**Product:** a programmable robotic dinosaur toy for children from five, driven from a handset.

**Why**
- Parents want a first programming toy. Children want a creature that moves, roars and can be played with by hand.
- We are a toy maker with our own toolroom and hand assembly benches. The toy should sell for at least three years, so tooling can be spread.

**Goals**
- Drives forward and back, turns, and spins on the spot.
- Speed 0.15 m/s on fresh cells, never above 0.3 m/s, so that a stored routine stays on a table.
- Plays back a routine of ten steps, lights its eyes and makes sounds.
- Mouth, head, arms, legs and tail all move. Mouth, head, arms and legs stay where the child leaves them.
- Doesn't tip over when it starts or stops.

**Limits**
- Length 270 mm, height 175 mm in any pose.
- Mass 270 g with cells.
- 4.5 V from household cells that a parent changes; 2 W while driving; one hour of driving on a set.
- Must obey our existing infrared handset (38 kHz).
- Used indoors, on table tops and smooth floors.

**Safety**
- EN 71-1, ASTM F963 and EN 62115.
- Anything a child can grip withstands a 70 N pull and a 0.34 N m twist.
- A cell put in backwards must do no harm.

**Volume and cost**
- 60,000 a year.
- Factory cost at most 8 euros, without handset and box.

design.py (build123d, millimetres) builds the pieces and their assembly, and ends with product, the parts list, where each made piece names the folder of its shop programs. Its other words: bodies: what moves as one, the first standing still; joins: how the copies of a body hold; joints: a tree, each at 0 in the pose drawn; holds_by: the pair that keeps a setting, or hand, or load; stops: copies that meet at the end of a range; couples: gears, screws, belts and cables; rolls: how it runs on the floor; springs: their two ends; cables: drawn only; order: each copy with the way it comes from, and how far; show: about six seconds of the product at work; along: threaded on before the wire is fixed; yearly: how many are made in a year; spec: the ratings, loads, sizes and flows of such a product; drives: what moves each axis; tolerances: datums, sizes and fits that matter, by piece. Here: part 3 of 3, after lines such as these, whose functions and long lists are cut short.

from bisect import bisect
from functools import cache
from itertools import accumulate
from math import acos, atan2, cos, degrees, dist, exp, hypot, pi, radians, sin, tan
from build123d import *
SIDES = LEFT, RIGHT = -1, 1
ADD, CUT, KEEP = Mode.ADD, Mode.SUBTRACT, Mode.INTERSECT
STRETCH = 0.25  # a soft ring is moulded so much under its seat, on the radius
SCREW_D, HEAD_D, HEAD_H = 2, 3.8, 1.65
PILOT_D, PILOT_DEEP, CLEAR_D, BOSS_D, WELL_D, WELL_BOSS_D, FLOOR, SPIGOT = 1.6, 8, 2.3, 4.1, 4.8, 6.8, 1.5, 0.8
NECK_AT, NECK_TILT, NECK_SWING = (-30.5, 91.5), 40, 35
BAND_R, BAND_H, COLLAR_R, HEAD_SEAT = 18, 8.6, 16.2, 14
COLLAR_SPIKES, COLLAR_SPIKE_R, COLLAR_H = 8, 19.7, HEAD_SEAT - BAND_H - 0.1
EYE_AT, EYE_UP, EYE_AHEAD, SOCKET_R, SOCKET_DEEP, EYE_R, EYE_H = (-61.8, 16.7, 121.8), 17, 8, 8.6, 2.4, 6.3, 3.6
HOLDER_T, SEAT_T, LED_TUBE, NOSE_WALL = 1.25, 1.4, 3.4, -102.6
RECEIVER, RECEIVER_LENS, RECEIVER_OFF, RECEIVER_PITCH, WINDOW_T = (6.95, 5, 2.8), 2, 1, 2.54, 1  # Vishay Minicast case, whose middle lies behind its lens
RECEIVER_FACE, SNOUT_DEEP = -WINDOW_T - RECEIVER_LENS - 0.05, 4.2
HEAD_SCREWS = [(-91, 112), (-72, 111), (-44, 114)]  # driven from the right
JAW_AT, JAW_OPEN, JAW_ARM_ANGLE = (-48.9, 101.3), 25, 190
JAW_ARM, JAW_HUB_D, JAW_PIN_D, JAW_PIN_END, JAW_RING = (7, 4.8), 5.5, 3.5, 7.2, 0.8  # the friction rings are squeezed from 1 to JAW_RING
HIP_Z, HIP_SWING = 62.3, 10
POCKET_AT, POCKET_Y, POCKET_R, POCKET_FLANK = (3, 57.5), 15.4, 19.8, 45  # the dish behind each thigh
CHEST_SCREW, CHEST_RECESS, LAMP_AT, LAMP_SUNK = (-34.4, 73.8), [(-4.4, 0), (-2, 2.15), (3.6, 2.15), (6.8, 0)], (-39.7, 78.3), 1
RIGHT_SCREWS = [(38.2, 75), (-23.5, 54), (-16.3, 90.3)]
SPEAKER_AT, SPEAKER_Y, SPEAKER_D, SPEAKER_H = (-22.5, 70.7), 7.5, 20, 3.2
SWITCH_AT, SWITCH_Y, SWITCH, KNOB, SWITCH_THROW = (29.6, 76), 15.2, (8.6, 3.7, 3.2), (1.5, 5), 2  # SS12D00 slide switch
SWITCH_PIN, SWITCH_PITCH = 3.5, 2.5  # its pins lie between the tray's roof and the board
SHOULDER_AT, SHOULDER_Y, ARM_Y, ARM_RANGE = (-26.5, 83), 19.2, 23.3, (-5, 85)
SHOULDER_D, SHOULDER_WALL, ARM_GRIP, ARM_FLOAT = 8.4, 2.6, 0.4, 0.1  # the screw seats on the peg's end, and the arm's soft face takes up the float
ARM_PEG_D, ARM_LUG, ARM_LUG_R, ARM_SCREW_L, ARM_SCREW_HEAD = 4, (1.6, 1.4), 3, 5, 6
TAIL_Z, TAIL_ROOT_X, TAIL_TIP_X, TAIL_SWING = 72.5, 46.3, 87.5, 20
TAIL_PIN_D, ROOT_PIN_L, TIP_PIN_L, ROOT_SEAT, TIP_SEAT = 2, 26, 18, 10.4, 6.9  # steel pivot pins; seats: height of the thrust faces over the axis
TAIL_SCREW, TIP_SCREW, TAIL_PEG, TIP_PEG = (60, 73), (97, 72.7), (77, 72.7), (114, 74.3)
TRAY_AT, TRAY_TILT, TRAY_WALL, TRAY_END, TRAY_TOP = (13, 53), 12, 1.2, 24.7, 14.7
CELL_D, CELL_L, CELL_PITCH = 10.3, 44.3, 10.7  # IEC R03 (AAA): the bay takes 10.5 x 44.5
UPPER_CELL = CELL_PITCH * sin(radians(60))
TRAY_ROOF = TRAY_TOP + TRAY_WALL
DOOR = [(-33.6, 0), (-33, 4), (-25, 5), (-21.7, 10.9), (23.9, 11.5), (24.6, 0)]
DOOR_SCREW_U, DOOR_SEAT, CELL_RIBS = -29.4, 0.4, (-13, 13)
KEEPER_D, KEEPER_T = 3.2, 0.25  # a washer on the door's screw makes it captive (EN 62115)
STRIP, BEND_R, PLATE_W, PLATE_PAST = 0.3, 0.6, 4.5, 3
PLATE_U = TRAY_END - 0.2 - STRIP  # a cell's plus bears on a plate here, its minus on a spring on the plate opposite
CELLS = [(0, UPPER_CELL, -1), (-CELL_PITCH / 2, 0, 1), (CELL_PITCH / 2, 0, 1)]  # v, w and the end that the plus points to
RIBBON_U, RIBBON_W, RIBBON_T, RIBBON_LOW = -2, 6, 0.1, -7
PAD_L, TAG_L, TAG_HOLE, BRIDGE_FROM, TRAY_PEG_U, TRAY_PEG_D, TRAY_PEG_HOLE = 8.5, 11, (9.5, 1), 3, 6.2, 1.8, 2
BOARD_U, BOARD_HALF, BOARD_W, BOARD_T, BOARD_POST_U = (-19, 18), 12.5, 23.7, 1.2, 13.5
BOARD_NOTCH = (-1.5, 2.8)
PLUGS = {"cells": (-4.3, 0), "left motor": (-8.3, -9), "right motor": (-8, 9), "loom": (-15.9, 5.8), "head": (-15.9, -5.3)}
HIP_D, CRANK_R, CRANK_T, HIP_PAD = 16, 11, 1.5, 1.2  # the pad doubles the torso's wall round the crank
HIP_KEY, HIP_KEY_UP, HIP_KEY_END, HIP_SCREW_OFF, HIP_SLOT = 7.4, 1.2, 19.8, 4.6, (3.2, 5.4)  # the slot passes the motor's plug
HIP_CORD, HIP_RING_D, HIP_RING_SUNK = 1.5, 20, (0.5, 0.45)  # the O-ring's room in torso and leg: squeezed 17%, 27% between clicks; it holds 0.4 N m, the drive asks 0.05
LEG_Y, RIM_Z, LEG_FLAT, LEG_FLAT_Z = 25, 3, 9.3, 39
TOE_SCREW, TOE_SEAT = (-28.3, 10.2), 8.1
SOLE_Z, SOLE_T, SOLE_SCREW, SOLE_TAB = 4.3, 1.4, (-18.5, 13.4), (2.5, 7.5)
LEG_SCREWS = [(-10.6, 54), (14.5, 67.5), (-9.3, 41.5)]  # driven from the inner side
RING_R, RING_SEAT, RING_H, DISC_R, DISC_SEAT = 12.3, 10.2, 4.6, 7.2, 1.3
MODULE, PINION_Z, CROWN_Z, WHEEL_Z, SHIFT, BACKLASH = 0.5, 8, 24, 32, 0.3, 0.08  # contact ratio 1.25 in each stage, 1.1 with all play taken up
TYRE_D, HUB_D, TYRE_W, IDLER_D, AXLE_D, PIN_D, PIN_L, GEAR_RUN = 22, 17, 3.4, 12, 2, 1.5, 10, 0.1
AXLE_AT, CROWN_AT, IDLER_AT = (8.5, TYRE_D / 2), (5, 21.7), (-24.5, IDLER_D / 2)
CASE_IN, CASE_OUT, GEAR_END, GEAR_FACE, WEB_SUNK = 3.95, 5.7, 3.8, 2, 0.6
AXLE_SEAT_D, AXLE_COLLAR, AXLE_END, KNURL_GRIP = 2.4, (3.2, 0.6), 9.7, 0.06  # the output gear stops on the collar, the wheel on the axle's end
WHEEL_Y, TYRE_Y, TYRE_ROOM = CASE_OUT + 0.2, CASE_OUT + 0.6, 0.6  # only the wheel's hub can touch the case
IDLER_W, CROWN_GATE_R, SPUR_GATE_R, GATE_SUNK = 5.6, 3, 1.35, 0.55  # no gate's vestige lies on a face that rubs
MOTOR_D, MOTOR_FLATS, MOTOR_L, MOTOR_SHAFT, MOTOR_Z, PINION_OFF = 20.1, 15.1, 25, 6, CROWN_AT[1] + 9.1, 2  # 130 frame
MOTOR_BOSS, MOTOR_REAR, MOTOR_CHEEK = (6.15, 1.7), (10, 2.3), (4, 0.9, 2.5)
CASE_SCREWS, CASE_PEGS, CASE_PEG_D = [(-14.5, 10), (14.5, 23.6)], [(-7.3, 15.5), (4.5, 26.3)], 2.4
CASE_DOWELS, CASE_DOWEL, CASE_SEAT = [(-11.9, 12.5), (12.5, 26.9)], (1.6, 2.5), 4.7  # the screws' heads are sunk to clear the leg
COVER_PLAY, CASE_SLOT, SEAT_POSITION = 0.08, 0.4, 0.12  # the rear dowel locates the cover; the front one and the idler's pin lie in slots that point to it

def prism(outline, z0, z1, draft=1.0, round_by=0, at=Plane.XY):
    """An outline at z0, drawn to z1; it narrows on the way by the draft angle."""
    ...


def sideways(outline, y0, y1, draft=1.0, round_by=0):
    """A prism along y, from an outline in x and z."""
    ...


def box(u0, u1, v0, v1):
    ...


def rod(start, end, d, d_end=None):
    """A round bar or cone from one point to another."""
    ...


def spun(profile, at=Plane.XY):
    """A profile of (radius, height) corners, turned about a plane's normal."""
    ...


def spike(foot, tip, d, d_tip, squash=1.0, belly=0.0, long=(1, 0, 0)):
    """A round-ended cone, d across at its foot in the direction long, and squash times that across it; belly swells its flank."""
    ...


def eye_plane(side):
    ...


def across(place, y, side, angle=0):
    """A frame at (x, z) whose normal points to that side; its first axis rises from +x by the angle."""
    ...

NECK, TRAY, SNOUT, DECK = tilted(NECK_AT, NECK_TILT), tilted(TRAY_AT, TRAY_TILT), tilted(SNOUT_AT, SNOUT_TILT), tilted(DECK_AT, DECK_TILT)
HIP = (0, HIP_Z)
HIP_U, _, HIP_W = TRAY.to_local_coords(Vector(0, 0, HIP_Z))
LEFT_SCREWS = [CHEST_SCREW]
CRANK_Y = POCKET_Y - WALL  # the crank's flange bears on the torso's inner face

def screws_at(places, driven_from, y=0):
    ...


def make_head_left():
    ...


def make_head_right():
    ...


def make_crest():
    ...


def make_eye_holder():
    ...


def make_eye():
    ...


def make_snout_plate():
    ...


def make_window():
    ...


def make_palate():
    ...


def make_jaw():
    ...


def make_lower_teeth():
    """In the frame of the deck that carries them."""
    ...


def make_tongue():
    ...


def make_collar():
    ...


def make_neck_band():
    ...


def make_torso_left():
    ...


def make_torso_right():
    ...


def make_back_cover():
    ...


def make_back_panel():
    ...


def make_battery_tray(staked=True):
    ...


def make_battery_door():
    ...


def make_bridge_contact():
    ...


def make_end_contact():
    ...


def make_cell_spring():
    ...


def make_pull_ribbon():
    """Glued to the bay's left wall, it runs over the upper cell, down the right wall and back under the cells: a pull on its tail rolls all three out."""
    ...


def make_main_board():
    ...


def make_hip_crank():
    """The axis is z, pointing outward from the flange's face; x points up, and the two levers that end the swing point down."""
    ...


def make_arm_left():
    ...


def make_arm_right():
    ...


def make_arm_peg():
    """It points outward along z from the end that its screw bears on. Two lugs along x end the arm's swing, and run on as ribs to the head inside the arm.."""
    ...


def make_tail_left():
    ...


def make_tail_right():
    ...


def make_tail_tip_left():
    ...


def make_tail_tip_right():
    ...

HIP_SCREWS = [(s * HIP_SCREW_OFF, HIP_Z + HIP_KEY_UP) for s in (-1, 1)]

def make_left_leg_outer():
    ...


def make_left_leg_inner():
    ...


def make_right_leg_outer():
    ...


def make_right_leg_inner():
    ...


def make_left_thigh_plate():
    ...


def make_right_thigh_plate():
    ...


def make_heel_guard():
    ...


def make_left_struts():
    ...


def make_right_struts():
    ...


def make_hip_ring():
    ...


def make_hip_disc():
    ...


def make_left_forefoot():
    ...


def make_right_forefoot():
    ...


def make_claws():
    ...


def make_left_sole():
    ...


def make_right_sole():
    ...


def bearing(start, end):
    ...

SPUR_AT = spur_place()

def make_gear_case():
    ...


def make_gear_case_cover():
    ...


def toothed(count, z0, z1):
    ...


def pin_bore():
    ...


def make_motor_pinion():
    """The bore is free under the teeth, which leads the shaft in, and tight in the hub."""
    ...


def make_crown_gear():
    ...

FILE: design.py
def make_spur_gear():
    with BuildPart() as spur:
        add([toothed(WHEEL_Z, -GEAR_FACE / 2, GEAR_FACE / 2), toothed(PINION_Z, 0, GEAR_END), rod((0, 0, 0), (0, 0, -GEAR_END), 3.8, 3.6)])
        add([pin_bore(), prism(box(0, 2 * SPUR_GATE_R, -0.7, 0.7), -GEAR_END - 0.1, GATE_SUNK - GEAR_END, 5)], mode=CUT)
    return spur.part


OUTPUT_FACE = (GEAR_END - 0.1 - GEAR_FACE, GEAR_END - 0.1)  # the axle's collar, not the gear, bears on the case

def make_output_gear():
    (low, high), r, collar, seat = OUTPUT_FACE, (AXLE_SEAT_D - KNURL_GRIP) / 2, AXLE_COLLAR[0] / 2 + 0.1, GEAR_END - AXLE_COLLAR[1]
    with BuildPart() as gear:
        add(toothed(WHEEL_Z, low, high))
        add(spun([(0, low), (r, low), (r, seat - 0.2), (r + 0.2, seat), (collar, seat), (collar, high), (0, high)]), mode=CUT)
        add(spun([(2.9, high), (3, high - WEB_SUNK), (6, high - WEB_SUNK), (6.1, high)]), mode=CUT)
    return gear.part


def axle_profile():
    """Radius and height: the inner journal, the output gear's seat and collar, the outer journal and the wheel's seat."""
    r, seat, collar, stop, low = AXLE_D / 2, AXLE_SEAT_D / 2, AXLE_COLLAR[0] / 2, GEAR_END - AXLE_COLLAR[1], OUTPUT_FACE[0]
    return [(0, -CASE_OUT), (r - 0.2, -CASE_OUT), (r, 0.2 - CASE_OUT), (r, low - 0.3), (seat, low), (seat, stop), (collar, stop), (collar, GEAR_END), (r, GEAR_END),
            (r, AXLE_END - 0.2), (r - 0.2, AXLE_END), (0, AXLE_END)]


def make_axle():
    """Knurled under the gear and the wheel."""
    with BuildPart() as axle:
        with BuildSketch(Plane.XZ):
            Polygon(*axle_profile(), align=None)
        revolve(axis=Axis.Z)
    return axle.part


def make_wheel():
    """From the tyre's inner side at z = 0; its bore is blind."""
    r, bore, boss, floor = HUB_D / 2, (AXLE_D - KNURL_GRIP) / 2, WHEEL_Y - TYRE_Y, AXLE_END - TYRE_Y
    with BuildPart() as wheel:
        with BuildSketch(Plane.XZ):
            Polygon((bore + 0.25, boss), (2.4, boss), (2.5, WEB_SUNK), (r - 1.4, WEB_SUNK), (r - 1.3, 0), (r, 0), (r, 1), (r + 0.6, 1.1), (r + 0.6, TYRE_W - 1.1), (r, TYRE_W - 1), (r, TYRE_W),
                    (r - 1.3, TYRE_W), (r - 1.4, WEB_SUNK + 1.4), (2.5, WEB_SUNK + 1.4), (2.4, floor + 1), (0, floor + 1), (0, floor), (bore, floor), (bore, boss + 0.3), align=None)
        revolve(axis=Axis.Z)
    return wheel.part


def make_tyre():
    r = HUB_D / 2 - STRETCH
    with BuildPart() as tyre:
        with BuildSketch(Plane.XZ) as section:
            Polygon((r, 0), (TYRE_D / 2, 0), (TYRE_D / 2, TYRE_W), (r, TYRE_W), (r, TYRE_W - 0.95), (r + 0.7, TYRE_W - 1.05), (r + 0.7, 1.05), (r, 0.95), align=None)
            fillet(section.vertices().group_by(Axis.X)[-1], 1)
        revolve(axis=Axis.Z)
    return tyre.part


def make_idler():
    r, w = IDLER_D / 2, IDLER_W / 2
    half = [(PIN_D / 2 + 0.15, w), (1.9, w), (2, 0.7), (r - 1.5, 0.7), (r - 1.4, w), (r - 0.35, w)]
    with BuildPart() as idler:
        with BuildSketch(Plane.XZ):
            Polygon((PIN_D / 2 + 0.1, 0), *half, (r, 0), *((u, -v) for u, v in reversed(half)), align=None)
        revolve(axis=Axis.Z)
    return idler.part


# ---------------------------------------------------------------- bought parts
def make_screw(length=6, washer=0):
    with BuildPart() as screw:
        with BuildSketch(Plane.XZ):
            Polygon((0, -length), (0.2, -length), (SCREW_D / 2, 1.6 - length), (SCREW_D / 2, 0), (HEAD_D / 2, 0), (HEAD_D / 2, 0.95), (1.3, HEAD_H), (0, HEAD_H), align=None)
        revolve(axis=Axis.Z)
        if washer:
            Cylinder(washer / 2, 0.5, align=(Align.CENTER, Align.CENTER, Align.MIN))
        with Locations((0, 0, HEAD_H)), PolarLocations(0, 2, angular_range=180):
            Box(2.1, 0.5, 1.8, mode=CUT)
    return screw.part


def make_case_screw():
    return make_screw(10)


def make_arm_screw():
    return make_screw(ARM_SCREW_L, ARM_SCREW_HEAD)


def make_keeper_washer():
    with BuildPart() as washer:
        Cylinder(KEEPER_D / 2, KEEPER_T, align=(Align.CENTER, Align.CENTER, Align.MAX))
        Hole(SCREW_D / 2 - 0.02)  # its bore of 1.6 grips between the threads, which are drawn plain
    return washer.part


def steel_pin(d, length):
    with BuildPart() as pin:
        Cylinder(d / 2, length, align=(Align.CENTER, Align.CENTER, Align.MIN))
        chamfer(pin.edges().filter_by(GeomType.CIRCLE), d / 10)
    return pin.part


def make_gear_pin():
    return steel_pin(PIN_D, PIN_L)


def make_tail_pin():
    return steel_pin(TAIL_PIN_D, ROOT_PIN_L)


def make_tail_tip_pin():
    return steel_pin(TAIL_PIN_D, TIP_PIN_L)


def make_motor():
    """The shaft points to +z from the front face."""
    with BuildPart() as motor:
        with BuildSketch():
            Circle(MOTOR_D / 2)
            Rectangle(MOTOR_D, MOTOR_FLATS, mode=KEEP)
        extrude(amount=-MOTOR_L)
        add([rod((0, 0, 0), (0, 0, MOTOR_BOSS[1]), MOTOR_BOSS[0]), rod((0, 0, -MOTOR_L), (0, 0, -MOTOR_L - MOTOR_REAR[1]), MOTOR_REAR[0])])
        with Locations(*[(s * 7, 0, -MOTOR_L - 1) for s in (-1, 1)]):  # solder tags
            Box(0.4, 2, 2)
        add(rod((0, 0, 2), (0, 0, -MOTOR_L - 1), AXLE_D + 0.06), mode=CUT)
        add(rod((0, 0, -1.2), (0, 0, -MOTOR_L + 5), 13), mode=CUT)
    return motor.part


def make_motor_rotor():
    with BuildPart() as rotor:
        add([rod((0, 0, -MOTOR_L - 0.9), (0, 0, MOTOR_SHAFT), AXLE_D), rod((0, 0, -1.3), (0, 0, -MOTOR_L + 5.1), 12.4)])
    return rotor.part


def make_cell():
    with BuildPart() as cell:
        Cylinder(CELL_D / 2, CELL_L - 1.2, align=(Align.CENTER, Align.CENTER, Align.MIN))
        chamfer(cell.edges().filter_by(GeomType.CIRCLE), 0.4)
        Cylinder(1.85, CELL_L, align=(Align.CENTER, Align.CENTER, Align.MIN))
    return cell.part


def make_led():
    with BuildPart() as led:
        add([rod((0, 0, 0), (0, 0, 1), 3.8), rod((0, 0, 1), (0, 0, 3.7), 3)])
        with Locations((0, 0, 3.7)):
            Sphere(1.5)
        with Locations(*[(s * 1.25, 0, -1) for s in (-1, 1)]):
            Box(0.5, 0.5, 2)
    return led.part


RECEIVER_LEG = (RECEIVER_OFF + RECEIVER[0] / 2 + 1, -1.7, -6.5)  # its three legs are bent down at this x, from this height, and cropped at this


def make_receiver():
    """It looks toward +z from the middle of its lens's foot."""
    x, top, end = RECEIVER_LEG
    with BuildPart() as receiver:
        with Locations((RECEIVER_OFF, 0)):
            Box(*RECEIVER, align=(Align.CENTER, Align.CENTER, Align.MAX))
        add(spike((0, 0, -0.1), (0, 0, RECEIVER_LENS), 2 * RECEIVER_LENS, 2.4, belly=0.15))
        for k in (-1, 0, 1):
            add(sideways([(x - 1.5, top + 0.2), (x + 0.2, top + 0.2), (x + 0.2, end), (x - 0.2, end), (x - 0.2, top - 0.2), (x - 1.5, top - 0.2)], k * RECEIVER_PITCH - 0.25, k * RECEIVER_PITCH + 0.25, 0))
    return receiver.part


def make_speaker():
    """It sounds toward +z from its rim at z = 0."""
    r = SPEAKER_D / 2
    with BuildPart() as speaker:
        with BuildSketch(Plane.XZ):
            Polygon((0, -0.5), (3.5, -1), (r - 1.6, -0.4), (r - 1.6, 0), (r, 0), (r, -1.9), (5.5, -2.1), (5.5, -SPEAKER_H), (0, -SPEAKER_H), align=None)
        revolve(axis=Axis.Z)
    return speaker.part


def make_switch():
    """Its knob stands toward +z from its face at z = 0, and slides along x."""
    with BuildPart() as switch:
        Box(*SWITCH, align=(Align.CENTER, Align.CENTER, Align.MAX))
        with Locations((0, 0, -SWITCH[2])), GridLocations(SWITCH_PITCH, 0, 3, 1):
            Box(0.6, 0.4, SWITCH_PIN, align=(Align.CENTER, Align.CENTER, Align.MAX))
        with Locations((0, 0, -1.2)):
            Box(KNOB[0] + SWITCH_THROW + 2.05, KNOB[0] + 1.1, 1.1, mode=CUT)
        Box(KNOB[0] + SWITCH_THROW + 0.05, KNOB[0] + 0.1, 2, mode=CUT)
    return switch.part


def make_switch_knob():
    with BuildPart() as knob:
        with Locations((0, 0, -1.2)):
            Box(KNOB[0] + 2, KNOB[0] + 1, 1)
            Box(KNOB[0], KNOB[0], KNOB[1] + 1.2, align=(Align.CENTER, Align.CENTER, Align.MIN))
    return knob.part


def make_friction_ring():
    with BuildPart() as ring:
        Torus(JAW_PIN_D / 2 + 0.5, 0.5)
    return ring.part


def make_hip_friction_ring():
    with BuildPart() as ring:
        Torus((HIP_D + HIP_CORD) / 2, HIP_CORD / 2)
    return ring.part


# ---------------------------------------------------------------- places
TO_SPUR, TO_CROWN = bearing(AXLE_AT, SPUR_AT), bearing(SPUR_AT, CROWN_AT)
SPUR_PHASE = TO_SPUR + 180 + 180 / PINION_Z  # a gap of its pinion takes the output gear's tooth
CROWN_PHASE = TO_CROWN + 180 + 180 / PINION_Z + (TO_CROWN - SPUR_PHASE) * WHEEL_Z / PINION_Z
PINION_PHASE = 90 + 180 / PINION_Z + (CROWN_PHASE - 90) * CROWN_Z / PINION_Z


def at_leg(side):
    return Pos(0, side * LEG_Y, 0)


def on_leg(side, place, out=0, angle=0):
    """On a leg, so far out from its middle plane, with z pointing outward."""
    return across(place, side * (LEG_Y + out), side, angle).location


def at_motor(side):
    return Pos(CROWN_AT[0], side * LEG_Y, MOTOR_Z) * Rot(180, 0, 0)


def in_tray(u, v, w):
    return TRAY.location * Pos(u, v, w)


def at_end(end, v=0):
    """A contact's place at the tray's front (-1) or rear (1) end."""
    return in_tray(end * (TRAY_END - 0.2), end * v, 0) * Rot(0, 0, 90 + 90 * end)


def at_cell(v, w, plus, back=CELL_L):
    """So far behind the plate that the cell's plus bears on, with z pointing to it."""
    return in_tray(plus * (PLATE_U - back), v, w) * Rot(0, plus * 90, 0)


def leg_screws(side):
    """Three for the shells, then the toe's, two for the sole, and two for the hip."""
    soles = [Pos(SOLE_SCREW[0], side * LEG_Y + s * SOLE_SCREW[1], SOLE_Z) * Rot(180, 0, 0) for s in SIDES]
    toe = across(TOE_SCREW, side * (LEG_Y - TOE_SEAT - FLOOR), -side).location
    return [*screws_at(LEG_SCREWS, -side, side * LEG_Y), toe, *soles, *(across(p, side * (HIP_KEY_END - FLOOR), -side).location for p in HIP_SCREWS)]


BODY_SCREWS = [*screws_at(LEFT_SCREWS, LEFT), *screws_at(RIGHT_SCREWS, RIGHT), *(in_tray(u, 0, BOARD_W + BOARD_T) for u in (HIP_U, BOARD_POST_U)),
               in_tray(DOOR_SCREW_U, 0, DOOR_SEAT - FLOOR) * Rot(180, 0, 0)]
AT_SWITCH = across(SWITCH_AT, SWITCH_Y, RIGHT).location
HIP_RING_Y = (POCKET_Y - HIP_RING_SUNK[0] + LEG_Y - LEG_FLAT + HIP_RING_SUNK[1]) / 2

if __name__ == "__main__":
    screw, case_screw, pin, led, cell, ring = make_screw(), make_case_screw(), make_gear_pin(), make_led(), make_cell(), make_friction_ring()
    eye, holder, bridge, end_contact, crank = make_eye(), make_eye_holder(), make_bridge_contact(), make_end_contact(), make_hip_crank()
    arm_peg, heel_guard, hip_ring, hip_disc, claws = make_arm_peg(), make_heel_guard(), make_hip_ring(), make_hip_disc(), make_claws()
    case, cover, motor, rotor, pinion = make_gear_case(), make_gear_case_cover(), make_motor(), make_motor_rotor(), make_motor_pinion()
    crown, spur, output, axle, wheel, tyre, idler = make_crown_gear(), make_spur_gear(), make_output_gear(), make_axle(), make_wheel(), make_tyre(), make_idler()
    spring, hip_rubber, arm_screw = make_cell_spring(), make_hip_friction_ring(), make_arm_screw()
    assembly = Compound(children=[
        Location() * make_torso_left(),  # Torso left-1
        Location() * make_torso_right(),  # Torso right-1
        Location() * make_back_cover(),  # Back cover-1
        Location() * make_back_panel(),  # Back panel-1
        NECK.location * make_neck_band(),  # Neck band-1
        Plane((LAMP_AT[0], 0, LAMP_AT[1]), (0, 0, 1), (-1, 0, 0)).location * Pos(0, 0, -LAMP_SUNK) * led,  # Chest lamp-1
        across(SPEAKER_AT, SPEAKER_Y, RIGHT).location * make_speaker(),  # Speaker-1
        AT_SWITCH * make_switch(),  # Switch-1
        AT_SWITCH * Pos(-SWITCH_THROW / 2, 0, 0) * make_switch_knob(),  # Switch knob-1
        TRAY.location * make_battery_tray(),  # Battery tray-1
        TRAY.location * make_battery_door(),  # Battery door-1
        in_tray(DOOR_SCREW_U, 0, DOOR_SEAT - 0.1) * make_keeper_washer(),  # Keeper washer-1
        *[at_end(end) * bridge for end in (-1, 1)],  # Bridge contact
        *[at_end(end, CELL_PITCH / 2) * end_contact for end in (-1, 1)],  # End contact
        *[at_cell(*place, 2 * PLATE_U) * spring for place in CELLS],  # Cell spring
        *[at_cell(*place) * cell for place in CELLS],  # Cell
        in_tray(RIBBON_U, 0, 0) * make_pull_ribbon(),  # Pull ribbon-1
        in_tray(0, 0, BOARD_W) * make_main_board(),  # Main board-1
        *[across(HIP, s * CRANK_Y, s, 90).location * crank for s in SIDES],  # Hip crank
        *[across(HIP, s * HIP_RING_Y, s).location * hip_rubber for s in SIDES],  # Hip friction ring
        *[place * screw for place in BODY_SCREWS],  # Body screw
        Location() * make_head_left(),  # Head left-1
        Location() * make_head_right(),  # Head right-1
        Location() * make_crest(),  # Crest-1
        Location() * make_palate(),  # Palate-1
        SNOUT.location * make_snout_plate(),  # Snout plate-1
        SNOUT.location * Pos(0, 0, -WINDOW_T) * make_window(),  # Window-1
        SNOUT.location * Pos(0, 0, RECEIVER_FACE) * make_receiver(),  # Receiver-1
        *[eye_plane(s).location * holder for s in SIDES],  # Eye holder
        *[eye_plane(s).location * Pos(0, 0, -SOCKET_DEEP) * eye for s in SIDES],  # Eye
        *[eye_plane(s).location * Pos(0, 0, -SOCKET_DEEP - LED_TUBE - 1) * led for s in SIDES],  # Eye lamp
        *[place * screw for place in screws_at(HEAD_SCREWS, RIGHT)],  # Head screw
        NECK.location * Pos(0, 0, HEAD_SEAT - COLLAR_H / 2) * make_collar(),  # Collar-1
        Location() * make_jaw(),  # Jaw-1
        DECK.location * make_lower_teeth(),  # Lower teeth-1
        DECK.location * make_tongue(),  # Tongue-1
        *[across(JAW_AT, s * (JAW_ARM[0] + JAW_RING) / 2, s).location * ring for s in SIDES],  # Friction ring
        Pos(0, -ARM_Y, 0) * make_arm_left(),  # Arm left-1
        Pos(0, ARM_Y, 0) * make_arm_right(),  # Arm right-1
        *[across(SHOULDER_AT, s * (SHOULDER_Y - SHOULDER_WALL), s).location * arm_peg for s in SIDES],  # Arm peg
        *[across(SHOULDER_AT, s * (SHOULDER_Y - SHOULDER_WALL), -s).location * arm_screw for s in SIDES],  # Arm screw
        Location() * make_tail_left(),  # Tail left-1
        Location() * make_tail_right(),  # Tail right-1
        Location() * make_tail_tip_left(),  # Tail tip left-1
        Location() * make_tail_tip_right(),  # Tail tip right-1
        Pos(TAIL_ROOT_X, 0, TAIL_Z - ROOT_PIN_L / 2) * make_tail_pin(),  # Tail pin-1
        Pos(TAIL_TIP_X, 0, TAIL_Z - TIP_PIN_L / 2) * make_tail_tip_pin(),  # Tail tip pin-1
        *[place * screw for place in screws_at([TAIL_SCREW, TIP_SCREW], RIGHT)],  # Tail screw
        at_leg(LEFT) * make_left_leg_outer(),  # Left leg outer-1
        at_leg(LEFT) * make_left_leg_inner(),  # Left leg inner-1
        at_leg(LEFT) * make_left_thigh_plate(),  # Left thigh plate-1
        at_leg(LEFT) * make_left_struts(),  # Left struts-1
        at_leg(LEFT) * make_left_forefoot(),  # Left forefoot-1
        at_leg(LEFT) * make_left_sole(),  # Left sole-1
        at_leg(RIGHT) * make_right_leg_outer(),  # Right leg outer-1
        at_leg(RIGHT) * make_right_leg_inner(),  # Right leg inner-1
        at_leg(RIGHT) * make_right_thigh_plate(),  # Right thigh plate-1
        at_leg(RIGHT) * make_right_struts(),  # Right struts-1
        at_leg(RIGHT) * make_right_forefoot(),  # Right forefoot-1
        at_leg(RIGHT) * make_right_sole(),  # Right sole-1
        *[at_leg(s) * heel_guard for s in SIDES],  # Heel guard
        *[at_leg(s) * claws for s in SIDES],  # Claws
        *[on_leg(s, HIP, RING_SEAT) * hip_ring for s in SIDES],  # Hip ring
        *[on_leg(s, HIP, RING_SEAT + DISC_SEAT) * hip_disc for s in SIDES],  # Hip disc
        *[place * screw for s in SIDES for place in leg_screws(s)],  # Leg screw
        *[at_leg(s) * case for s in SIDES],  # Gear case
        *[at_leg(s) * cover for s in SIDES],  # Gear case cover
        *[across(p, s * LEG_Y + CASE_SEAT, RIGHT).location * case_screw for s in SIDES for p in CASE_SCREWS],  # Case screw
        *[across(p, s * LEG_Y - PIN_L / 2, RIGHT).location * pin for s in SIDES for p in (CROWN_AT, SPUR_AT, IDLER_AT)],  # Gear pin
        *[at_motor(s) * motor for s in SIDES],  # Motor
        *[at_motor(s) * rotor for s in SIDES],  # Motor rotor
        *[at_motor(s) * Pos(0, 0, PINION_OFF) * Rot(0, 0, s * PINION_PHASE) * pinion for s in SIDES],  # Motor pinion
        *[on_leg(s, CROWN_AT, 0, CROWN_PHASE) * crown for s in SIDES],  # Crown gear
        *[on_leg(s, SPUR_AT, 0, SPUR_PHASE) * spur for s in SIDES],  # Spur gear
        *[on_leg(s, AXLE_AT, 0, TO_SPUR) * output for s in SIDES],  # Output gear
        *[on_leg(s, AXLE_AT) * axle for s in SIDES],  # Axle
        *[on_leg(s, AXLE_AT, TYRE_Y) * wheel for s in SIDES],  # Wheel
        *[on_leg(s, AXLE_AT, TYRE_Y) * tyre for s in SIDES],  # Tyre
        *[on_leg(s, IDLER_AT) * idler for s in SIDES],  # Idler
    ])


# ---------------------------------------------------------------- product
WHITE, GREY, GREEN, RED = "#e6e6e4 plastic", "#4e5859 plastic", "#2fa53a plastic", "#c81616 plastic"
NATURAL = "#f0ead8 plastic"
MOULDED = {
    ("ABS", WHITE): ["Torso left", "Torso right", "Back cover", "Battery door", "Head left", "Head right", "Palate", "Lower teeth", "Left leg outer", "Left leg inner",
                     "Right leg outer", "Right leg inner", "Left forefoot", "Right forefoot"],
    ("ABS", GREY): ["Neck band", "Snout plate", "Eye holder", "Jaw", "Tail left", "Tail right", "Tail tip left", "Tail tip right", "Left thigh plate", "Right thigh plate",
                    "Left struts", "Right struts", "Heel guard", "Hip ring", "Left sole", "Right sole"],
    ("ABS", GREEN): ["Back panel"],
    ("ABS", RED): ["Tongue", "Hip disc"],
    ("acetal (POM)", "black plastic"): ["Gear case", "Gear case cover", "Arm peg"],
    ("PC", "#e0dc0a plastic"): ["Eye"],
    ("PC", "#5a0d0d plastic"): ["Window"],
    ("TPE (TPU)", GREEN): ["Crest"],  # TPU: a polyurethane grade that breaks above 30 MPa, for what a child can pull
    ("TPE", GREEN): ["Collar"],
    ("TPE (TPU)", WHITE): ["Arm left", "Arm right"],
    ("TPE (TPU)", GREY): ["Claws"],
    ("TPE", "black rubber"): ["Tyre"],
    ("acetal (POM)", NATURAL): ["Hip crank", "Motor pinion", "Crown gear", "Spur gear", "Output gear", "Wheel", "Idler"]}
MOTOR, SLIDE_SWITCH = "DC motor 130, knurled shaft 2 x 6, 4.5 V, 9600 rpm, 0.5 A stalled, suppressed by 100 nF across its tags", "slide switch SS12D00G5, 50 V 0.5 A"
made = lambda name, material, finish, **more: {"folder": name.lower().replace(" ", "_"), "material": material, "finish": finish, **more}
PIECES = {name: made(name, *kind) for kind, names in MOULDED.items() for name in names} | {
    **{name: made(name, "steel DC01", "nickel") for name in ("Bridge contact", "End contact")},
    "Cell spring": made("Cell spring", "spring steel", "nickel"),
    "Battery tray": made("Battery tray", "ABS", "black plastic", set=True),
    "Axle": made("Axle", "cold-heading steel C10C", "nickel"),
    "Main board": made("Main board", "FR4", "green"),
    **{name: {"bought": "TAPPING 2x6"} for name in ("Body screw", "Head screw", "Tail screw", "Leg screw")},
    "Case screw": {"bought": "TAPPING 2x10"},
    "Arm screw": {"bought": "washer-head tapping screw 2 x 5, head 6", "finish": "zinc steel", "material": "steel", "grams": 0.25,
                  "threads": [{"male": True, "d": SCREW_D, "pitch": -0.9, "from": [0, 0, 0], "to": [0, 0, -ARM_SCREW_L]}]},
    "Keeper washer": {"bought": "nylon retaining washer 1.6 x 3.2 x 0.25", "finish": "black plastic", "material": "PA6", "grams": 0.002},
    "Gear pin": {"bought": "ISO2338 1.5x10"},
    "Tail pin": {"bought": "ISO2338 2x26"},
    "Tail tip pin": {"bought": "ISO2338 2x18"},
    "Cell": {"bought": "CELL AAA", "grams": 11.5},
    "Pull ribbon": {"bought": "polyester ribbon 6 x 0.1, cut to 80", "finish": RED, "material": "PET", "grams": 0.05, "flexible": True},
    "Friction ring": {"bought": "ORING 3.5x1"},
    "Hip friction ring": {"bought": "ORING 16x1.5"},
    "Chest lamp": {"bought": "LED 3 mm red, 2 V 10 mA", "finish": RED, "material": "epoxy", "grams": 0.2},
    "Eye lamp": {"bought": "LED 3 mm yellow, 2 V 10 mA", "finish": "clear", "material": "epoxy", "grams": 0.2},
    "Receiver": {"bought": "infrared receiver TSOP38438, leaded, 38 kHz, 2.5 to 5.5 V", "finish": "black plastic", "material": "epoxy", "grams": 0.3},
    "Speaker": {"bought": "speaker 20 mm, 32 ohm 0.5 W", "finish": "black plastic", "material": "steel", "grams": 2.4},
    "Switch": {"bought": SLIDE_SWITCH, "finish": "steel", "material": "steel", "grams": 0.3},
    "Switch knob": {"bought": SLIDE_SWITCH, "finish": "black plastic", "material": "PA6", "grams": 0.1},
    "Motor": {"bought": MOTOR, "finish": "zinc steel", "material": "steel", "grams": 12},
    "Motor rotor": {"bought": MOTOR, "finish": "steel", "material": "steel", "grams": 5}}

NAMES = {LEFT: "left", RIGHT: "right"}
X, Y, Z = Vector(1, 0, 0), Vector(0, 1, 0), Vector(0, 0, 1)
xyz = lambda v: [round(c, 3) + 0 for c in v]
at_xz = lambda place, y=0: xyz((place[0], y, place[1]))
put = lambda copies, way, travel, **more: {"put": [copies] if isinstance(copies, str) else copies, "from": xyz(way), "travel": travel, **more}
group = lambda name, first, *steps: {"group": name, "steps": [{"put": [first] if isinstance(first, str) else first}, *steps]}
numbered = lambda name, *numbers: [f"{name}-{k}" for k in numbers]


def of(side, name, k=1, each=1):
    """The name of a side's copy: the left side has the first so many of each piece."""
    return f"{name}-{k + each * (side == RIGHT)}"


def own(side, name):
    """The name of a piece that only this side has."""
    return f"{NAMES[side].title()} {name}-1"


def leg_bodies(side):
    fixed = [own(side, name) for name in ("leg outer", "leg inner", "thigh plate", "struts", "forefoot", "sole")]
    fixed += [of(side, name) for name in ("Hip crank", "Hip friction ring", "Heel guard", "Claws", "Hip ring", "Hip disc", "Gear case", "Gear case cover", "Motor")]
    fixed += [of(side, name, k + 1, each) for name, each in (("Leg screw", 8), ("Case screw", 2), ("Gear pin", 3)) for k in range(each)]
    turning = {"wheel": ["Axle", "Output gear", "Wheel", "Tyre"], "spur": ["Spur gear"], "crown": ["Crown gear"], "rotor": ["Motor rotor", "Motor pinion"], "idler": ["Idler"]}
    return {f"{NAMES[side]} leg": fixed, **{f"{NAMES[side]} {body}": [of(side, name) for name in names] for body, names in turning.items()}}


def side_joins(side):
    shell = own(side, "leg outer")
    return [*([trim, shell, "glue"] for trim in (own(side, "thigh plate"), own(side, "struts"), of(side, "Heel guard"), of(side, "Hip ring"))),
            [of(side, "Hip disc"), shell, "snap"], [f"Arm {NAMES[side]}-1", of(side, "Arm peg"), "overmould"], [of(side, "Motor pinion"), of(side, "Motor rotor"), "press"],
            [of(side, "Output gear"), of(side, "Axle"), "press"], [of(side, "Wheel"), of(side, "Axle"), "press"], [of(side, "Tyre"), of(side, "Wheel"), "press"],
            [of(side, "Eye holder"), f"Head {NAMES[side]}-1", "glue"], [of(side, "Eye"), of(side, "Eye holder"), "glue"], [of(side, "Eye lamp"), of(side, "Eye holder"), "glue"]]


def hinge(name, on, moves, at, axis, **more):
    return {"name": name, "type": "hinge", "on": on, "moves": moves, "at": at, "axis": xyz(axis), **more}


def side_joints(side):
    n, y = NAMES[side], side * LEG_Y
    # The legs are posed by hand and don't swing on the run. One alone is set with the toy picked up; both together bow or rear the body over flat feet.
    links = ("left leg", "torso") if side == LEFT else ("torso", "right leg")
    return [hinge(f"{n} hip", *links, at_xz(HIP, side * POCKET_Y), Y * side, range=[-HIP_SWING, HIP_SWING], lifted=True, holds_by=[of(side, "Hip crank"), f"Torso {n}-1"]),
            *(hinge(f"{n} {name}", f"{n} leg", f"{n} {name}", at_xz(place, y), -Y) for name, place in (("wheel", AXLE_AT), ("spur", SPUR_AT), ("crown", CROWN_AT), ("idler", IDLER_AT))),
            hinge(f"{n} rotor", f"{n} leg", f"{n} rotor", [CROWN_AT[0], y, MOTOR_Z], Z),
            hinge(f"{n} shoulder", "torso", f"{n} arm", at_xz(SHOULDER_AT, side * SHOULDER_Y), Y, range=list(ARM_RANGE), holds_by=[f"Arm {n}-1", f"Torso {n}-1"])]


def side_couples(side):
    stages = [("spur", "wheel", -WHEEL_Z / PINION_Z, "Spur gear", "Output gear"), ("crown", "spur", -WHEEL_Z / PINION_Z, "Crown gear", "Spur gear"),
              ("rotor", "crown", -side * CROWN_Z / PINION_Z, "Motor pinion", "Crown gear")]
    return [{"follows": f"{NAMES[side]} {a}", "drive": f"{NAMES[side]} {b}", "ratio": ratio, "between": [of(side, p), of(side, q)]} for a, b, ratio, p, q in stages]


def side_steps(side):
    """The drive, the leg round it, the arm, and that side's half of the head."""
    n, out, screws, gaze = NAMES[side], Y * side, [of(side, "Leg screw", k + 1, 8) for k in range(6)], eye_plane(side).z_dir
    train = [f"@{n} axle", of(side, "Spur gear"), f"@{n} motor", of(side, "Crown gear")]
    return [group(f"{n} motor", [of(side, "Motor"), of(side, "Motor rotor")], put(of(side, "Motor pinion"), -Z, 10)),
            group(f"{n} axle", of(side, "Axle"), put(of(side, "Output gear"), -out, 12)),
            group(f"{n} wheel", of(side, "Wheel"), put(of(side, "Tyre"), out, 6)),
            group(f"{n} toes", own(side, "forefoot"), put(of(side, "Claws"), -Z, 15)),
            group(f"{n} leg", of(side, "Gear case"), put([of(side, "Gear pin", k, 3) for k in (1, 2, 3)], Y, 15), *(put(copy, Y, 25) for copy in train[::-side]),
                  put(of(side, "Idler"), Y, 15), put(of(side, "Gear case cover"), Y, 20), put([of(side, "Case screw", k, 2) for k in (1, 2)], Y, 15),
                  put(f"@{n} wheel", out, 10), put(own(side, "sole"), -Z, 10), put(own(side, "leg outer"), out, 30), put(own(side, "leg inner"), -out, 30), put(screws[:3], -out, 25),
                  put(f"@{n} toes", -X, 40), put(screws[3], -out, 20), put(screws[4:], -Z, 12), put(own(side, "thigh plate"), -X, 25), put(of(side, "Heel guard"), X, 30),
                  put(own(side, "struts"), out, 20), put(of(side, "Hip ring"), out, 10), put(of(side, "Hip disc"), out, 14)),
            group(f"{n} arm", of(side, "Arm peg"), put(f"Arm {n}-1", out, 15)),  # in the arm's mould
            group(f"{n} eye", of(side, "Eye holder"), put(of(side, "Eye"), gaze, 8)),
            group(f"{n} cheek", f"Head {n}-1", put(f"@{n} eye", gaze, 15), put(of(side, "Eye lamp"), -gaze, 8))]


def hang_limbs(side):
    """Arm and leg come from outside, and are screwed from inside the open half."""
    n, out = NAMES[side], Y * side
    return [put(f"@{n} arm", out, 15), put(of(side, "Arm screw"), -out, 25), put(of(side, "Hip crank"), -out, 30), put(of(side, "Hip friction ring"), out, 10),
            put(f"@{n} leg", out, 35), put([of(side, "Leg screw", k, 8) for k in (7, 8)], -out, 25)]


def cell_step(copies, w):
    return {"put": copies, "path": [xyz(TRAY.z_dir * -(w + 17)), xyz(TRAY.x_dir * 160)]}


SPRING_SEATS = {"Cell spring-1": "Bridge contact-2", "Cell spring-2": "End contact-1", "Cell spring-3": "Bridge contact-1"}
DOOR_HINGE = TRAY.from_local_coords((DOOR[-1][0], 0, -9.5))
# Every lead is soldered to its part on the bench and has its plug on. All is laid into the open right half and plugged in; the left half comes last, its motor on a service loop.
# Contacts are staked, gears and hips greased and plugs pushed in between these steps
ORDER = [*side_steps(LEFT), *side_steps(RIGHT),
         group("jaw", "Jaw-1", put("Lower teeth-1", DECK.z_dir, 15), put("Tongue-1", DECK.z_dir, 15), put("Friction ring-1", -Y, 20), put("Friction ring-2", Y, 20)),
         group("snout", "Snout plate-1", put("Receiver-1", -SNOUT.z_dir, 8), put("Window-1", SNOUT.z_dir, 5)),
         group("head", "@left cheek", put("@jaw", Y, 40), put("Crest-1", Y, 10), put("Palate-1", Y, 30), put("@snout", Y, 10), put("@right cheek", Y, 40),
               put(numbered("Head screw", 1, 2, 3), Y, 30), put("Collar-1", -NECK.z_dir, 25), put("Neck band-1", -NECK.z_dir, 20)),
         group("tail", "Tail left-1", put(["Tail pin-1", "Tail tip pin-1"], Y, 10), put("Tail right-1", Y, 15), put("Tail screw-1", Y, 20),
               put("Tail tip left-1", -Y, 25), put("Tail tip right-1", Y, 25), put("Tail screw-2", Y, 20)),
         group("tray", "Battery tray-1", put([*numbered("Bridge contact", 1, 2), *numbered("End contact", 1, 2)], TRAY.z_dir, 25),
               *(put(spring, -TRAY.z_dir, 35) for spring in SPRING_SEATS), put("Pull ribbon-1", -TRAY.z_dir, 35),
               put("Main board-1", TRAY.z_dir, 8), put(numbered("Body screw", 5, 6), TRAY.z_dir, 12)),
         group("back", "Back cover-1", put("Back panel-1", Z, 8)),
         group("door", "Battery door-1", put("Keeper washer-1", TRAY.z_dir, 12)),  # the screw is driven through the washer, and stays in the door from then on
         group("left half", "Torso left-1", *hang_limbs(LEFT)),
         {"put": ["Torso right-1"]}, *hang_limbs(RIGHT), put("Speaker-1", -Y, 15), put(["Switch-1", "Switch knob-1"], -Y, 25), put("Chest lamp-1", -Y, 10),
         put("@tray", -Y, 35), put("@head", -Y, 50), put("@tail", -Y, 30), put("@back", -Y, 35),
         put("@left half", -Y, 50), put("Body screw-1", -Y, 40), put(numbered("Body screw", 2, 3, 4), Y, 40), cell_step(["Cell-1"], UPPER_CELL), cell_step(["Cell-2"], 0), cell_step(["Cell-3"], 0),
         {"put": ["@door"], "turn": {"at": xyz(DOOR_HINGE), "axis": [0, 1, 0], "angle": -7}, "path": [[-3, 0, -3], [0, 0, -3.5], [160, 0, 0]]},
         put("Body screw-7", -TRAY.z_dir, 15)]

BOARD_TOP = BOARD_W + BOARD_T
by_tray = lambda *points: [("torso", TRAY.from_local_coords(p)) for p in points]
on = lambda body, *points: [(body, Vector(p)) for p in points]

def lead(colour, d, way):
    """A stranded wire through (body, point) pairs."""
    spots = [p for _, p in way]
    unit = lambda k: (spots[min(k + 1, len(way) - 1)] - spots[min(k, len(way) - 2)]).normalized()
    return {"d": d, "finish": f"{colour} plastic", "through": [[body, xyz(p), xyz((unit(max(k - 1, 0)) + unit(k)).normalized())] for k, (body, p) in enumerate(way)]}


def from_plug(name, du, dv):
    u, v = PLUGS[name]
    return by_tray((u + du, v + dv, BOARD_TOP), (u + du, v + dv, BOARD_TOP + 5))


def motor_lead(side, k):
    """Down beside the tray and through the hip's slot; k is -1 for the front tag and 1 for the rear one. The left one has a loop in the chest, to plug in with the halves apart."""
    leg, z, y, off, notch = f"{NAMES[side]} leg", HIP_Z + HIP_KEY_UP, side * LEG_Y, k / 2, BOARD_NOTCH[0] - 1.2
    if side == LEFT:
        down = on("torso", *((x, off - v, h) for x, v, h in ((-9, 10, 84.5), (-19, 10, 82), (-27, 8.5, 76), (-27.5, 7.5, 67), (-22, 7.5, 63), (-17.5, 8.5, 66.5), (-10, 10.5, 68.3))), (-3.5, -11.2, z + 2 + off))
    else:
        down = by_tray((-5.2, 9.4, 33.2 - off), (notch - off, 11.6, 29.5), (notch - off, 11.4, 23.5), (notch - off - 0.5, 11, 18.5), (-7, 11.1, 14.5 + off))
    tag = (CROWN_AT[0] + k * 7, y, MOTOR_Z + MOTOR_L + 1.5)
    inside = [(3, y + side * 2, z), (9.5, y + side * 1.5, z - 1)] if k > 0 else [(-0.7, y - side * 0.8, z - 2.5)]
    return lead("red" if k > 0 else "black", 0.8, from_plug(f"{NAMES[side]} motor", off, -side) + down + on(leg, (0, side * 14.5, z + off), (0, side * 22, z + off), *inside, tag))


def cell_lead(k):
    """From the plug, down through the board's left notch to the tag of the front (k = -1, minus) or rear (1, plus) end contact."""
    u, under = BOARD_NOTCH[0] + k * 0.6, [(4, -6, 21), (9, 0, 21.7), (13.5, 5.2, 20)] if k > 0 else [(-6, -8, 19.5), (-12.5, -6, 19.5)]
    return lead("red" if k > 0 else "black", 0.9, from_plug("cells", -0.5, k) + by_tray((u - 2, -4, 34.5), (u, -8.5, 33.5), (u, -11, 29), (u, -10.8, 23), *under,
                                                                                        (k * (TRAY_END - 0.2 - TAG_HOLE[0]), k * CELL_PITCH / 2, TRAY_ROOF + STRIP)))


def from_loom(pin):
    return from_plug("loom", 1, pin - 3.5)


def switch_lead(k):
    """Down through the board's right notch and under it to the switch's middle pin (k = 0) or the rear one (1)."""
    u, x = BOARD_NOTCH[0] + 0.5 + 0.8 * k, SWITCH_AT[0] + k * SWITCH_PITCH
    return lead("orange", 0.7, from_loom(6 - k) + by_tray((-11, 6.5 - k, 34), (u - 2, 7.5 - k, 34), (u, 11, 29), (u, 10.8, 23.5), (u + 3, 8.5 - k, 20), (14, 7.2 - k, 19.5))
                + on("torso", (x - 1.5, 6.5 - k, SWITCH_AT[1]), (x, SWITCH_Y - SWITCH[2] - SWITCH_PIN + 0.5, SWITCH_AT[1])))


def through_neck(pin):
    v = 0.9 * (pin - 4)
    neck = lambda body, w: on(body, NECK.from_local_coords((0, v, w)))
    return from_plug("head", 1, pin - 4) + on("torso", (-11.5, v - 3, 82.8), (-17, v - 1, 82.4)) + neck("torso", -7) + neck("head", 3) + neck("head", 13) + on("head", (-47, v, 108))


def eye_lead(side, k, pin):
    """To a leg of an eye's LED, with a loop that lets the head's halves lie apart."""
    seat = -SOCKET_DEEP - LED_TUBE - 1
    loop = on("head", (-56, side * (3 + k / 2), 113), (-66, side * (3 + k / 2), 116), (-72, side * (3 + k / 2), 122), (-67, side * (2.5 + k / 2), 125))
    return lead("yellow" if k > 0 else "black", 0.7, through_neck(pin) + loop + on("head", *(eye_plane(side).from_local_coords((k * 1.25, 0, seat - back)) for back in (4.5, 1.8))))


def receiver_lead(k, colour):
    x, _, end = RECEIVER_LEG
    leg = [SNOUT.from_local_coords((x, k * RECEIVER_PITCH, RECEIVER_FACE + end + w)) for w in (-2, 0.5)]
    return lead(colour, 0.7, through_neck(2 + k) + on("head", (-62, k, 114), (-72, k, 117), (-80, 2 * k, 116), *leg))


# Supply: three AAA cells, 4.5 V, 0.4 A running and 1.1 A with both motors stalled, by J1; then a polyfuse against shorts (holds 0.5 A), a MOSFET against reversed cells,
#   and a second MOSFET (4 A) that switches all. The slide switch only pulls its gate, with 0.05 mA, by J4; opened, it stops the drives.
# Motors, 0.5 A stalled each: a DRV8837 bridge (1.8 A) each, by J2 (left) and J3 (right), two wires through each hip. No brakes or encoders.
#   The controller ramps every start, stop and reversal at 0.9 m/s2, under half of what lifts the toes. It reads each motor's current in turn
#   on a 0.22 ohm shunt, and stops both if one takes over 70% of its stall current for half a second.
# Speaker, 0.3 W: a voice chip with 40 s of sound, and a third bridge as its output stage, by J4. The three lamps are switched by a BC807; chest lamp: 470 ohm, by J4.
# Receiver (filtered supply, ground, signal) and the eye lamps (330 ohm and a pair each): by J5, seven wires through the neck.
# No two plugs are alike: PH 2 (cells), SH 2 and SH 3 (motors), SH 6 (body), SH 7 (head). The plugs aren't drawn
CABLES = [
    *(cell_lead(k) for k in (-1, 1)), *(motor_lead(s, k) for s in SIDES for k in (-1, 1)), *(switch_lead(k) for k in (0, 1)),
    *(lead(colour, 0.7, from_loom(pin) + on("torso", (-11, 5 + k / 2, 82.3), (-15.5, 2.5, 81 - k), (SPEAKER_AT[0] + 2 + 2 * k, 2, SPEAKER_AT[1] + 7.5 - k),
                                           (SPEAKER_AT[0] + 2 * k, SPEAKER_Y - 2, SPEAKER_AT[1] + 6.5))) for k, pin, colour in ((-1, 3, "white"), (1, 4, "blue"))),
    *(lead(colour, 0.7, from_loom(pin) + on("torso", (-11.5, 3 + k / 2, 83), (-19, 3.5, 83 + k / 2), (-28, 2.5, 80 + k), (-33.5, 1.1, 78.6 + k),
                                           (LAMP_AT[0] + LAMP_SUNK + 1.8, 0, LAMP_AT[1] + k * 1.25))) for k, pin, colour in ((-1, 1, "black"), (1, 2, "red"))),
    eye_lead(LEFT, -1, 4), eye_lead(LEFT, 1, 5), eye_lead(RIGHT, -1, 6), eye_lead(RIGHT, 1, 7),
    *(receiver_lead(k, colour) for k, colour in ((-1, "green"), (0, "black"), (1, "red")))]


def case_tolerances(side):
    """The seats that set the gears' centres are held from the joint face and the rear dowel, and corrected in the steel after the first shots."""
    (x, z), r = CASE_DOWELS[1], (CASE_DOWEL[0] + COVER_PLAY * (side == RIGHT)) / 2
    face, dowel = at_xz((CASE_DOWELS[0][0], CASE_SCREWS[0][1])), at_xz((x + r, z), 1)
    crown, spur, axle = (at_xz(place, side * (CASE_IN + 0.7)) for place in (CROWN_AT, SPUR_AT, AXLE_AT))
    return {"datums": [face, dowel, spur], "features": [{"at": seat, "position": SEAT_POSITION} for seat in (crown, spur, axle)]}


IN_TORSO = [*(f"{name}-1" for name in ("Torso left", "Torso right", "Back cover", "Back panel", "Neck band", "Chest lamp", "Speaker", "Switch", "Battery tray", "Battery door", "Keeper washer",
                                       "Pull ribbon", "Main board")),
            *(f"{name}-{k + 1}" for name, count in (("Bridge contact", 2), ("End contact", 2), ("Cell spring", 3), ("Cell", 3), ("Body screw", 7)) for k in range(count))]

product = {
    "name": "Programmable robot dinosaur",
    "yearly": 60000,
    "pieces": PIECES,
    "bodies": {**leg_bodies(LEFT), **leg_bodies(RIGHT), "torso": IN_TORSO, "knob": ["Switch knob-1"],
               "head": ["Head left-1", "Head right-1", "Crest-1", "Palate-1", "Snout plate-1", "Window-1", "Receiver-1", "Collar-1", *numbered("Head screw", 1, 2, 3),
                        *(of(s, name) for s in SIDES for name in ("Eye holder", "Eye", "Eye lamp"))],
               "jaw": ["Jaw-1", "Lower teeth-1", "Tongue-1", *numbered("Friction ring", 1, 2)],
               **{f"{NAMES[s]} arm": [f"Arm {NAMES[s]}-1", of(s, "Arm peg"), of(s, "Arm screw")] for s in SIDES},
               "tail": ["Tail left-1", "Tail right-1", "Tail screw-1", "Tail pin-1", "Tail tip pin-1"], "tail tip": ["Tail tip left-1", "Tail tip right-1", "Tail screw-2"]},
    "joins": [*side_joins(LEFT), *side_joins(RIGHT), ["Back cover-1", "Torso right-1", "glue"], ["Back panel-1", "Back cover-1", "glue"], ["Collar-1", "Head left-1", "press"],
              ["Chest lamp-1", "Torso right-1", "glue"], ["Speaker-1", "Torso right-1", "glue"], ["Pull ribbon-1", "Battery tray-1", "glue"],
              *([spring, plate, "solder"] for spring, plate in SPRING_SEATS.items()),
              ["Switch-1", "Torso right-1", "glue"], ["Palate-1", "Head left-1", "glue"], ["Snout plate-1", "Head left-1", "glue"], ["Window-1", "Snout plate-1", "glue"],
              ["Receiver-1", "Snout plate-1", "glue"], ["Lower teeth-1", "Jaw-1", "glue"], ["Tongue-1", "Lower teeth-1", "glue"], ["Keeper washer-1", "Body screw-7", "press"],
              *(["Battery tray-1", contact, "stake"] for name in ("Bridge contact", "End contact") for contact in numbered(name, 1, 2))],
    "joints": [*side_joints(LEFT), *side_joints(RIGHT),
               hinge("neck", "torso", "head", at_xz(NECK_AT), NECK.z_dir, range=[-NECK_SWING, NECK_SWING], holds_by=["Collar-1", "Neck band-1"]),
               hinge("jaw", "head", "jaw", at_xz(JAW_AT), -Y, range=[0, JAW_OPEN], holds_by=["Friction ring-1", "Head left-1"]),
               hinge("tail", "torso", "tail", [TAIL_ROOT_X, 0, TAIL_Z], Z, range=[-TAIL_SWING, TAIL_SWING]),
               hinge("tail tip", "tail", "tail tip", [TAIL_TIP_X, 0, TAIL_Z], Z, range=[-TAIL_SWING, TAIL_SWING]),
               {"name": "switch", "type": "slide", "on": "torso", "moves": "knob", "at": at_xz(SWITCH_AT, SWITCH_Y), "axis": [1, 0, 0], "range": [0, SWITCH_THROW],
                "holds_by": ["Switch knob-1", "Switch-1"]}],
    "stops": [*({"joint": f"{NAMES[s]} hip", "at": end * HIP_SWING, "between": [of(s, "Hip crank"), f"Torso {NAMES[s]}-1"]} for s in SIDES for end in (-1, 1)),
              *({"joint": f"{NAMES[s]} shoulder", "at": end, "between": [of(s, "Arm peg"), f"Torso {NAMES[s]}-1"]} for s in SIDES for end in ARM_RANGE),
              *({"joint": "neck", "at": -s * NECK_SWING, "between": [f"Head {NAMES[s]}-1", f"Torso {NAMES[s]}-1"]} for s in SIDES),
              *({"joint": "tail", "at": s * TAIL_SWING, "between": [f"Tail {NAMES[s]}-1", f"Torso {NAMES[s]}-1"]} for s in SIDES),
              *({"joint": "tail tip", "at": s * TAIL_SWING, "between": [f"Tail tip {NAMES[s]}-1", f"Tail {NAMES[s]}-1"]} for s in SIDES),
              *({"joint": "jaw", "at": end, "between": ["Jaw-1", "Head left-1"]} for end in (0, JAW_OPEN))],
    "couples": [*side_couples(LEFT), *side_couples(RIGHT)],
    "springs": [{"copy": spring, "from": ["torso", xyz(at_cell(*place, 2 * PLATE_U).position)], "to": ["torso", xyz(at_cell(*place).position)]} for spring, place in zip(SPRING_SEATS, CELLS)],
    "rolls": {"along": [-1, 0, 0], "wheels": [[f"{NAMES[s]} {joint}", of(s, name)] for s in SIDES for joint, name in (("wheel", "Tyre"), ("idler", "Idler"))]},
    "drives": [{"joint": f"{NAMES[s]} wheel", "by": [of(s, "Motor"), of(s, "Motor rotor")], "rated": 0.02, "peak": 0.078, "speed": 1200} for s in SIDES],
    "tolerances": {"Gear case": case_tolerances(LEFT), "Gear case cover": case_tolerances(RIGHT)},
    "cables": CABLES,
    "order": ORDER,
    "show": [{"light": True, "seconds": 0.4}, *({"move": {"roll": 70 * k, "tail": 18 * s, "tail tip": 18 * s}, "seconds": 0.6} for k, s in ((1, 1), (2, -1), (3, 1), (4, 0))),
             {"move": {"left hip": -HIP_SWING, "right hip": -HIP_SWING, "jaw": 22, "left shoulder": 70, "right shoulder": 70}, "seconds": 0.8},
             {"move": {"left shoulder": 0, "right shoulder": 0}, "seconds": 0.4},
             {"move": {"neck": 30}, "seconds": 0.4}, {"move": {"left hip": HIP_SWING, "right hip": HIP_SWING, "neck": -30, "jaw": 0}, "seconds": 0.8},
             {"move": {"left hip": 0, "right hip": 0, "neck": 0}, "seconds": 0.5},
             *({"move": {"roll": 70 * k, "tail": 18 * s, "tail tip": 18 * s}, "seconds": 0.6} for k, s in ((2.7, -1), (1.3, 1), (0, 0)))],
    "spec": {"size": [242, None, 149], "grams": 245, "volts": 4.5, "watts": 2}}
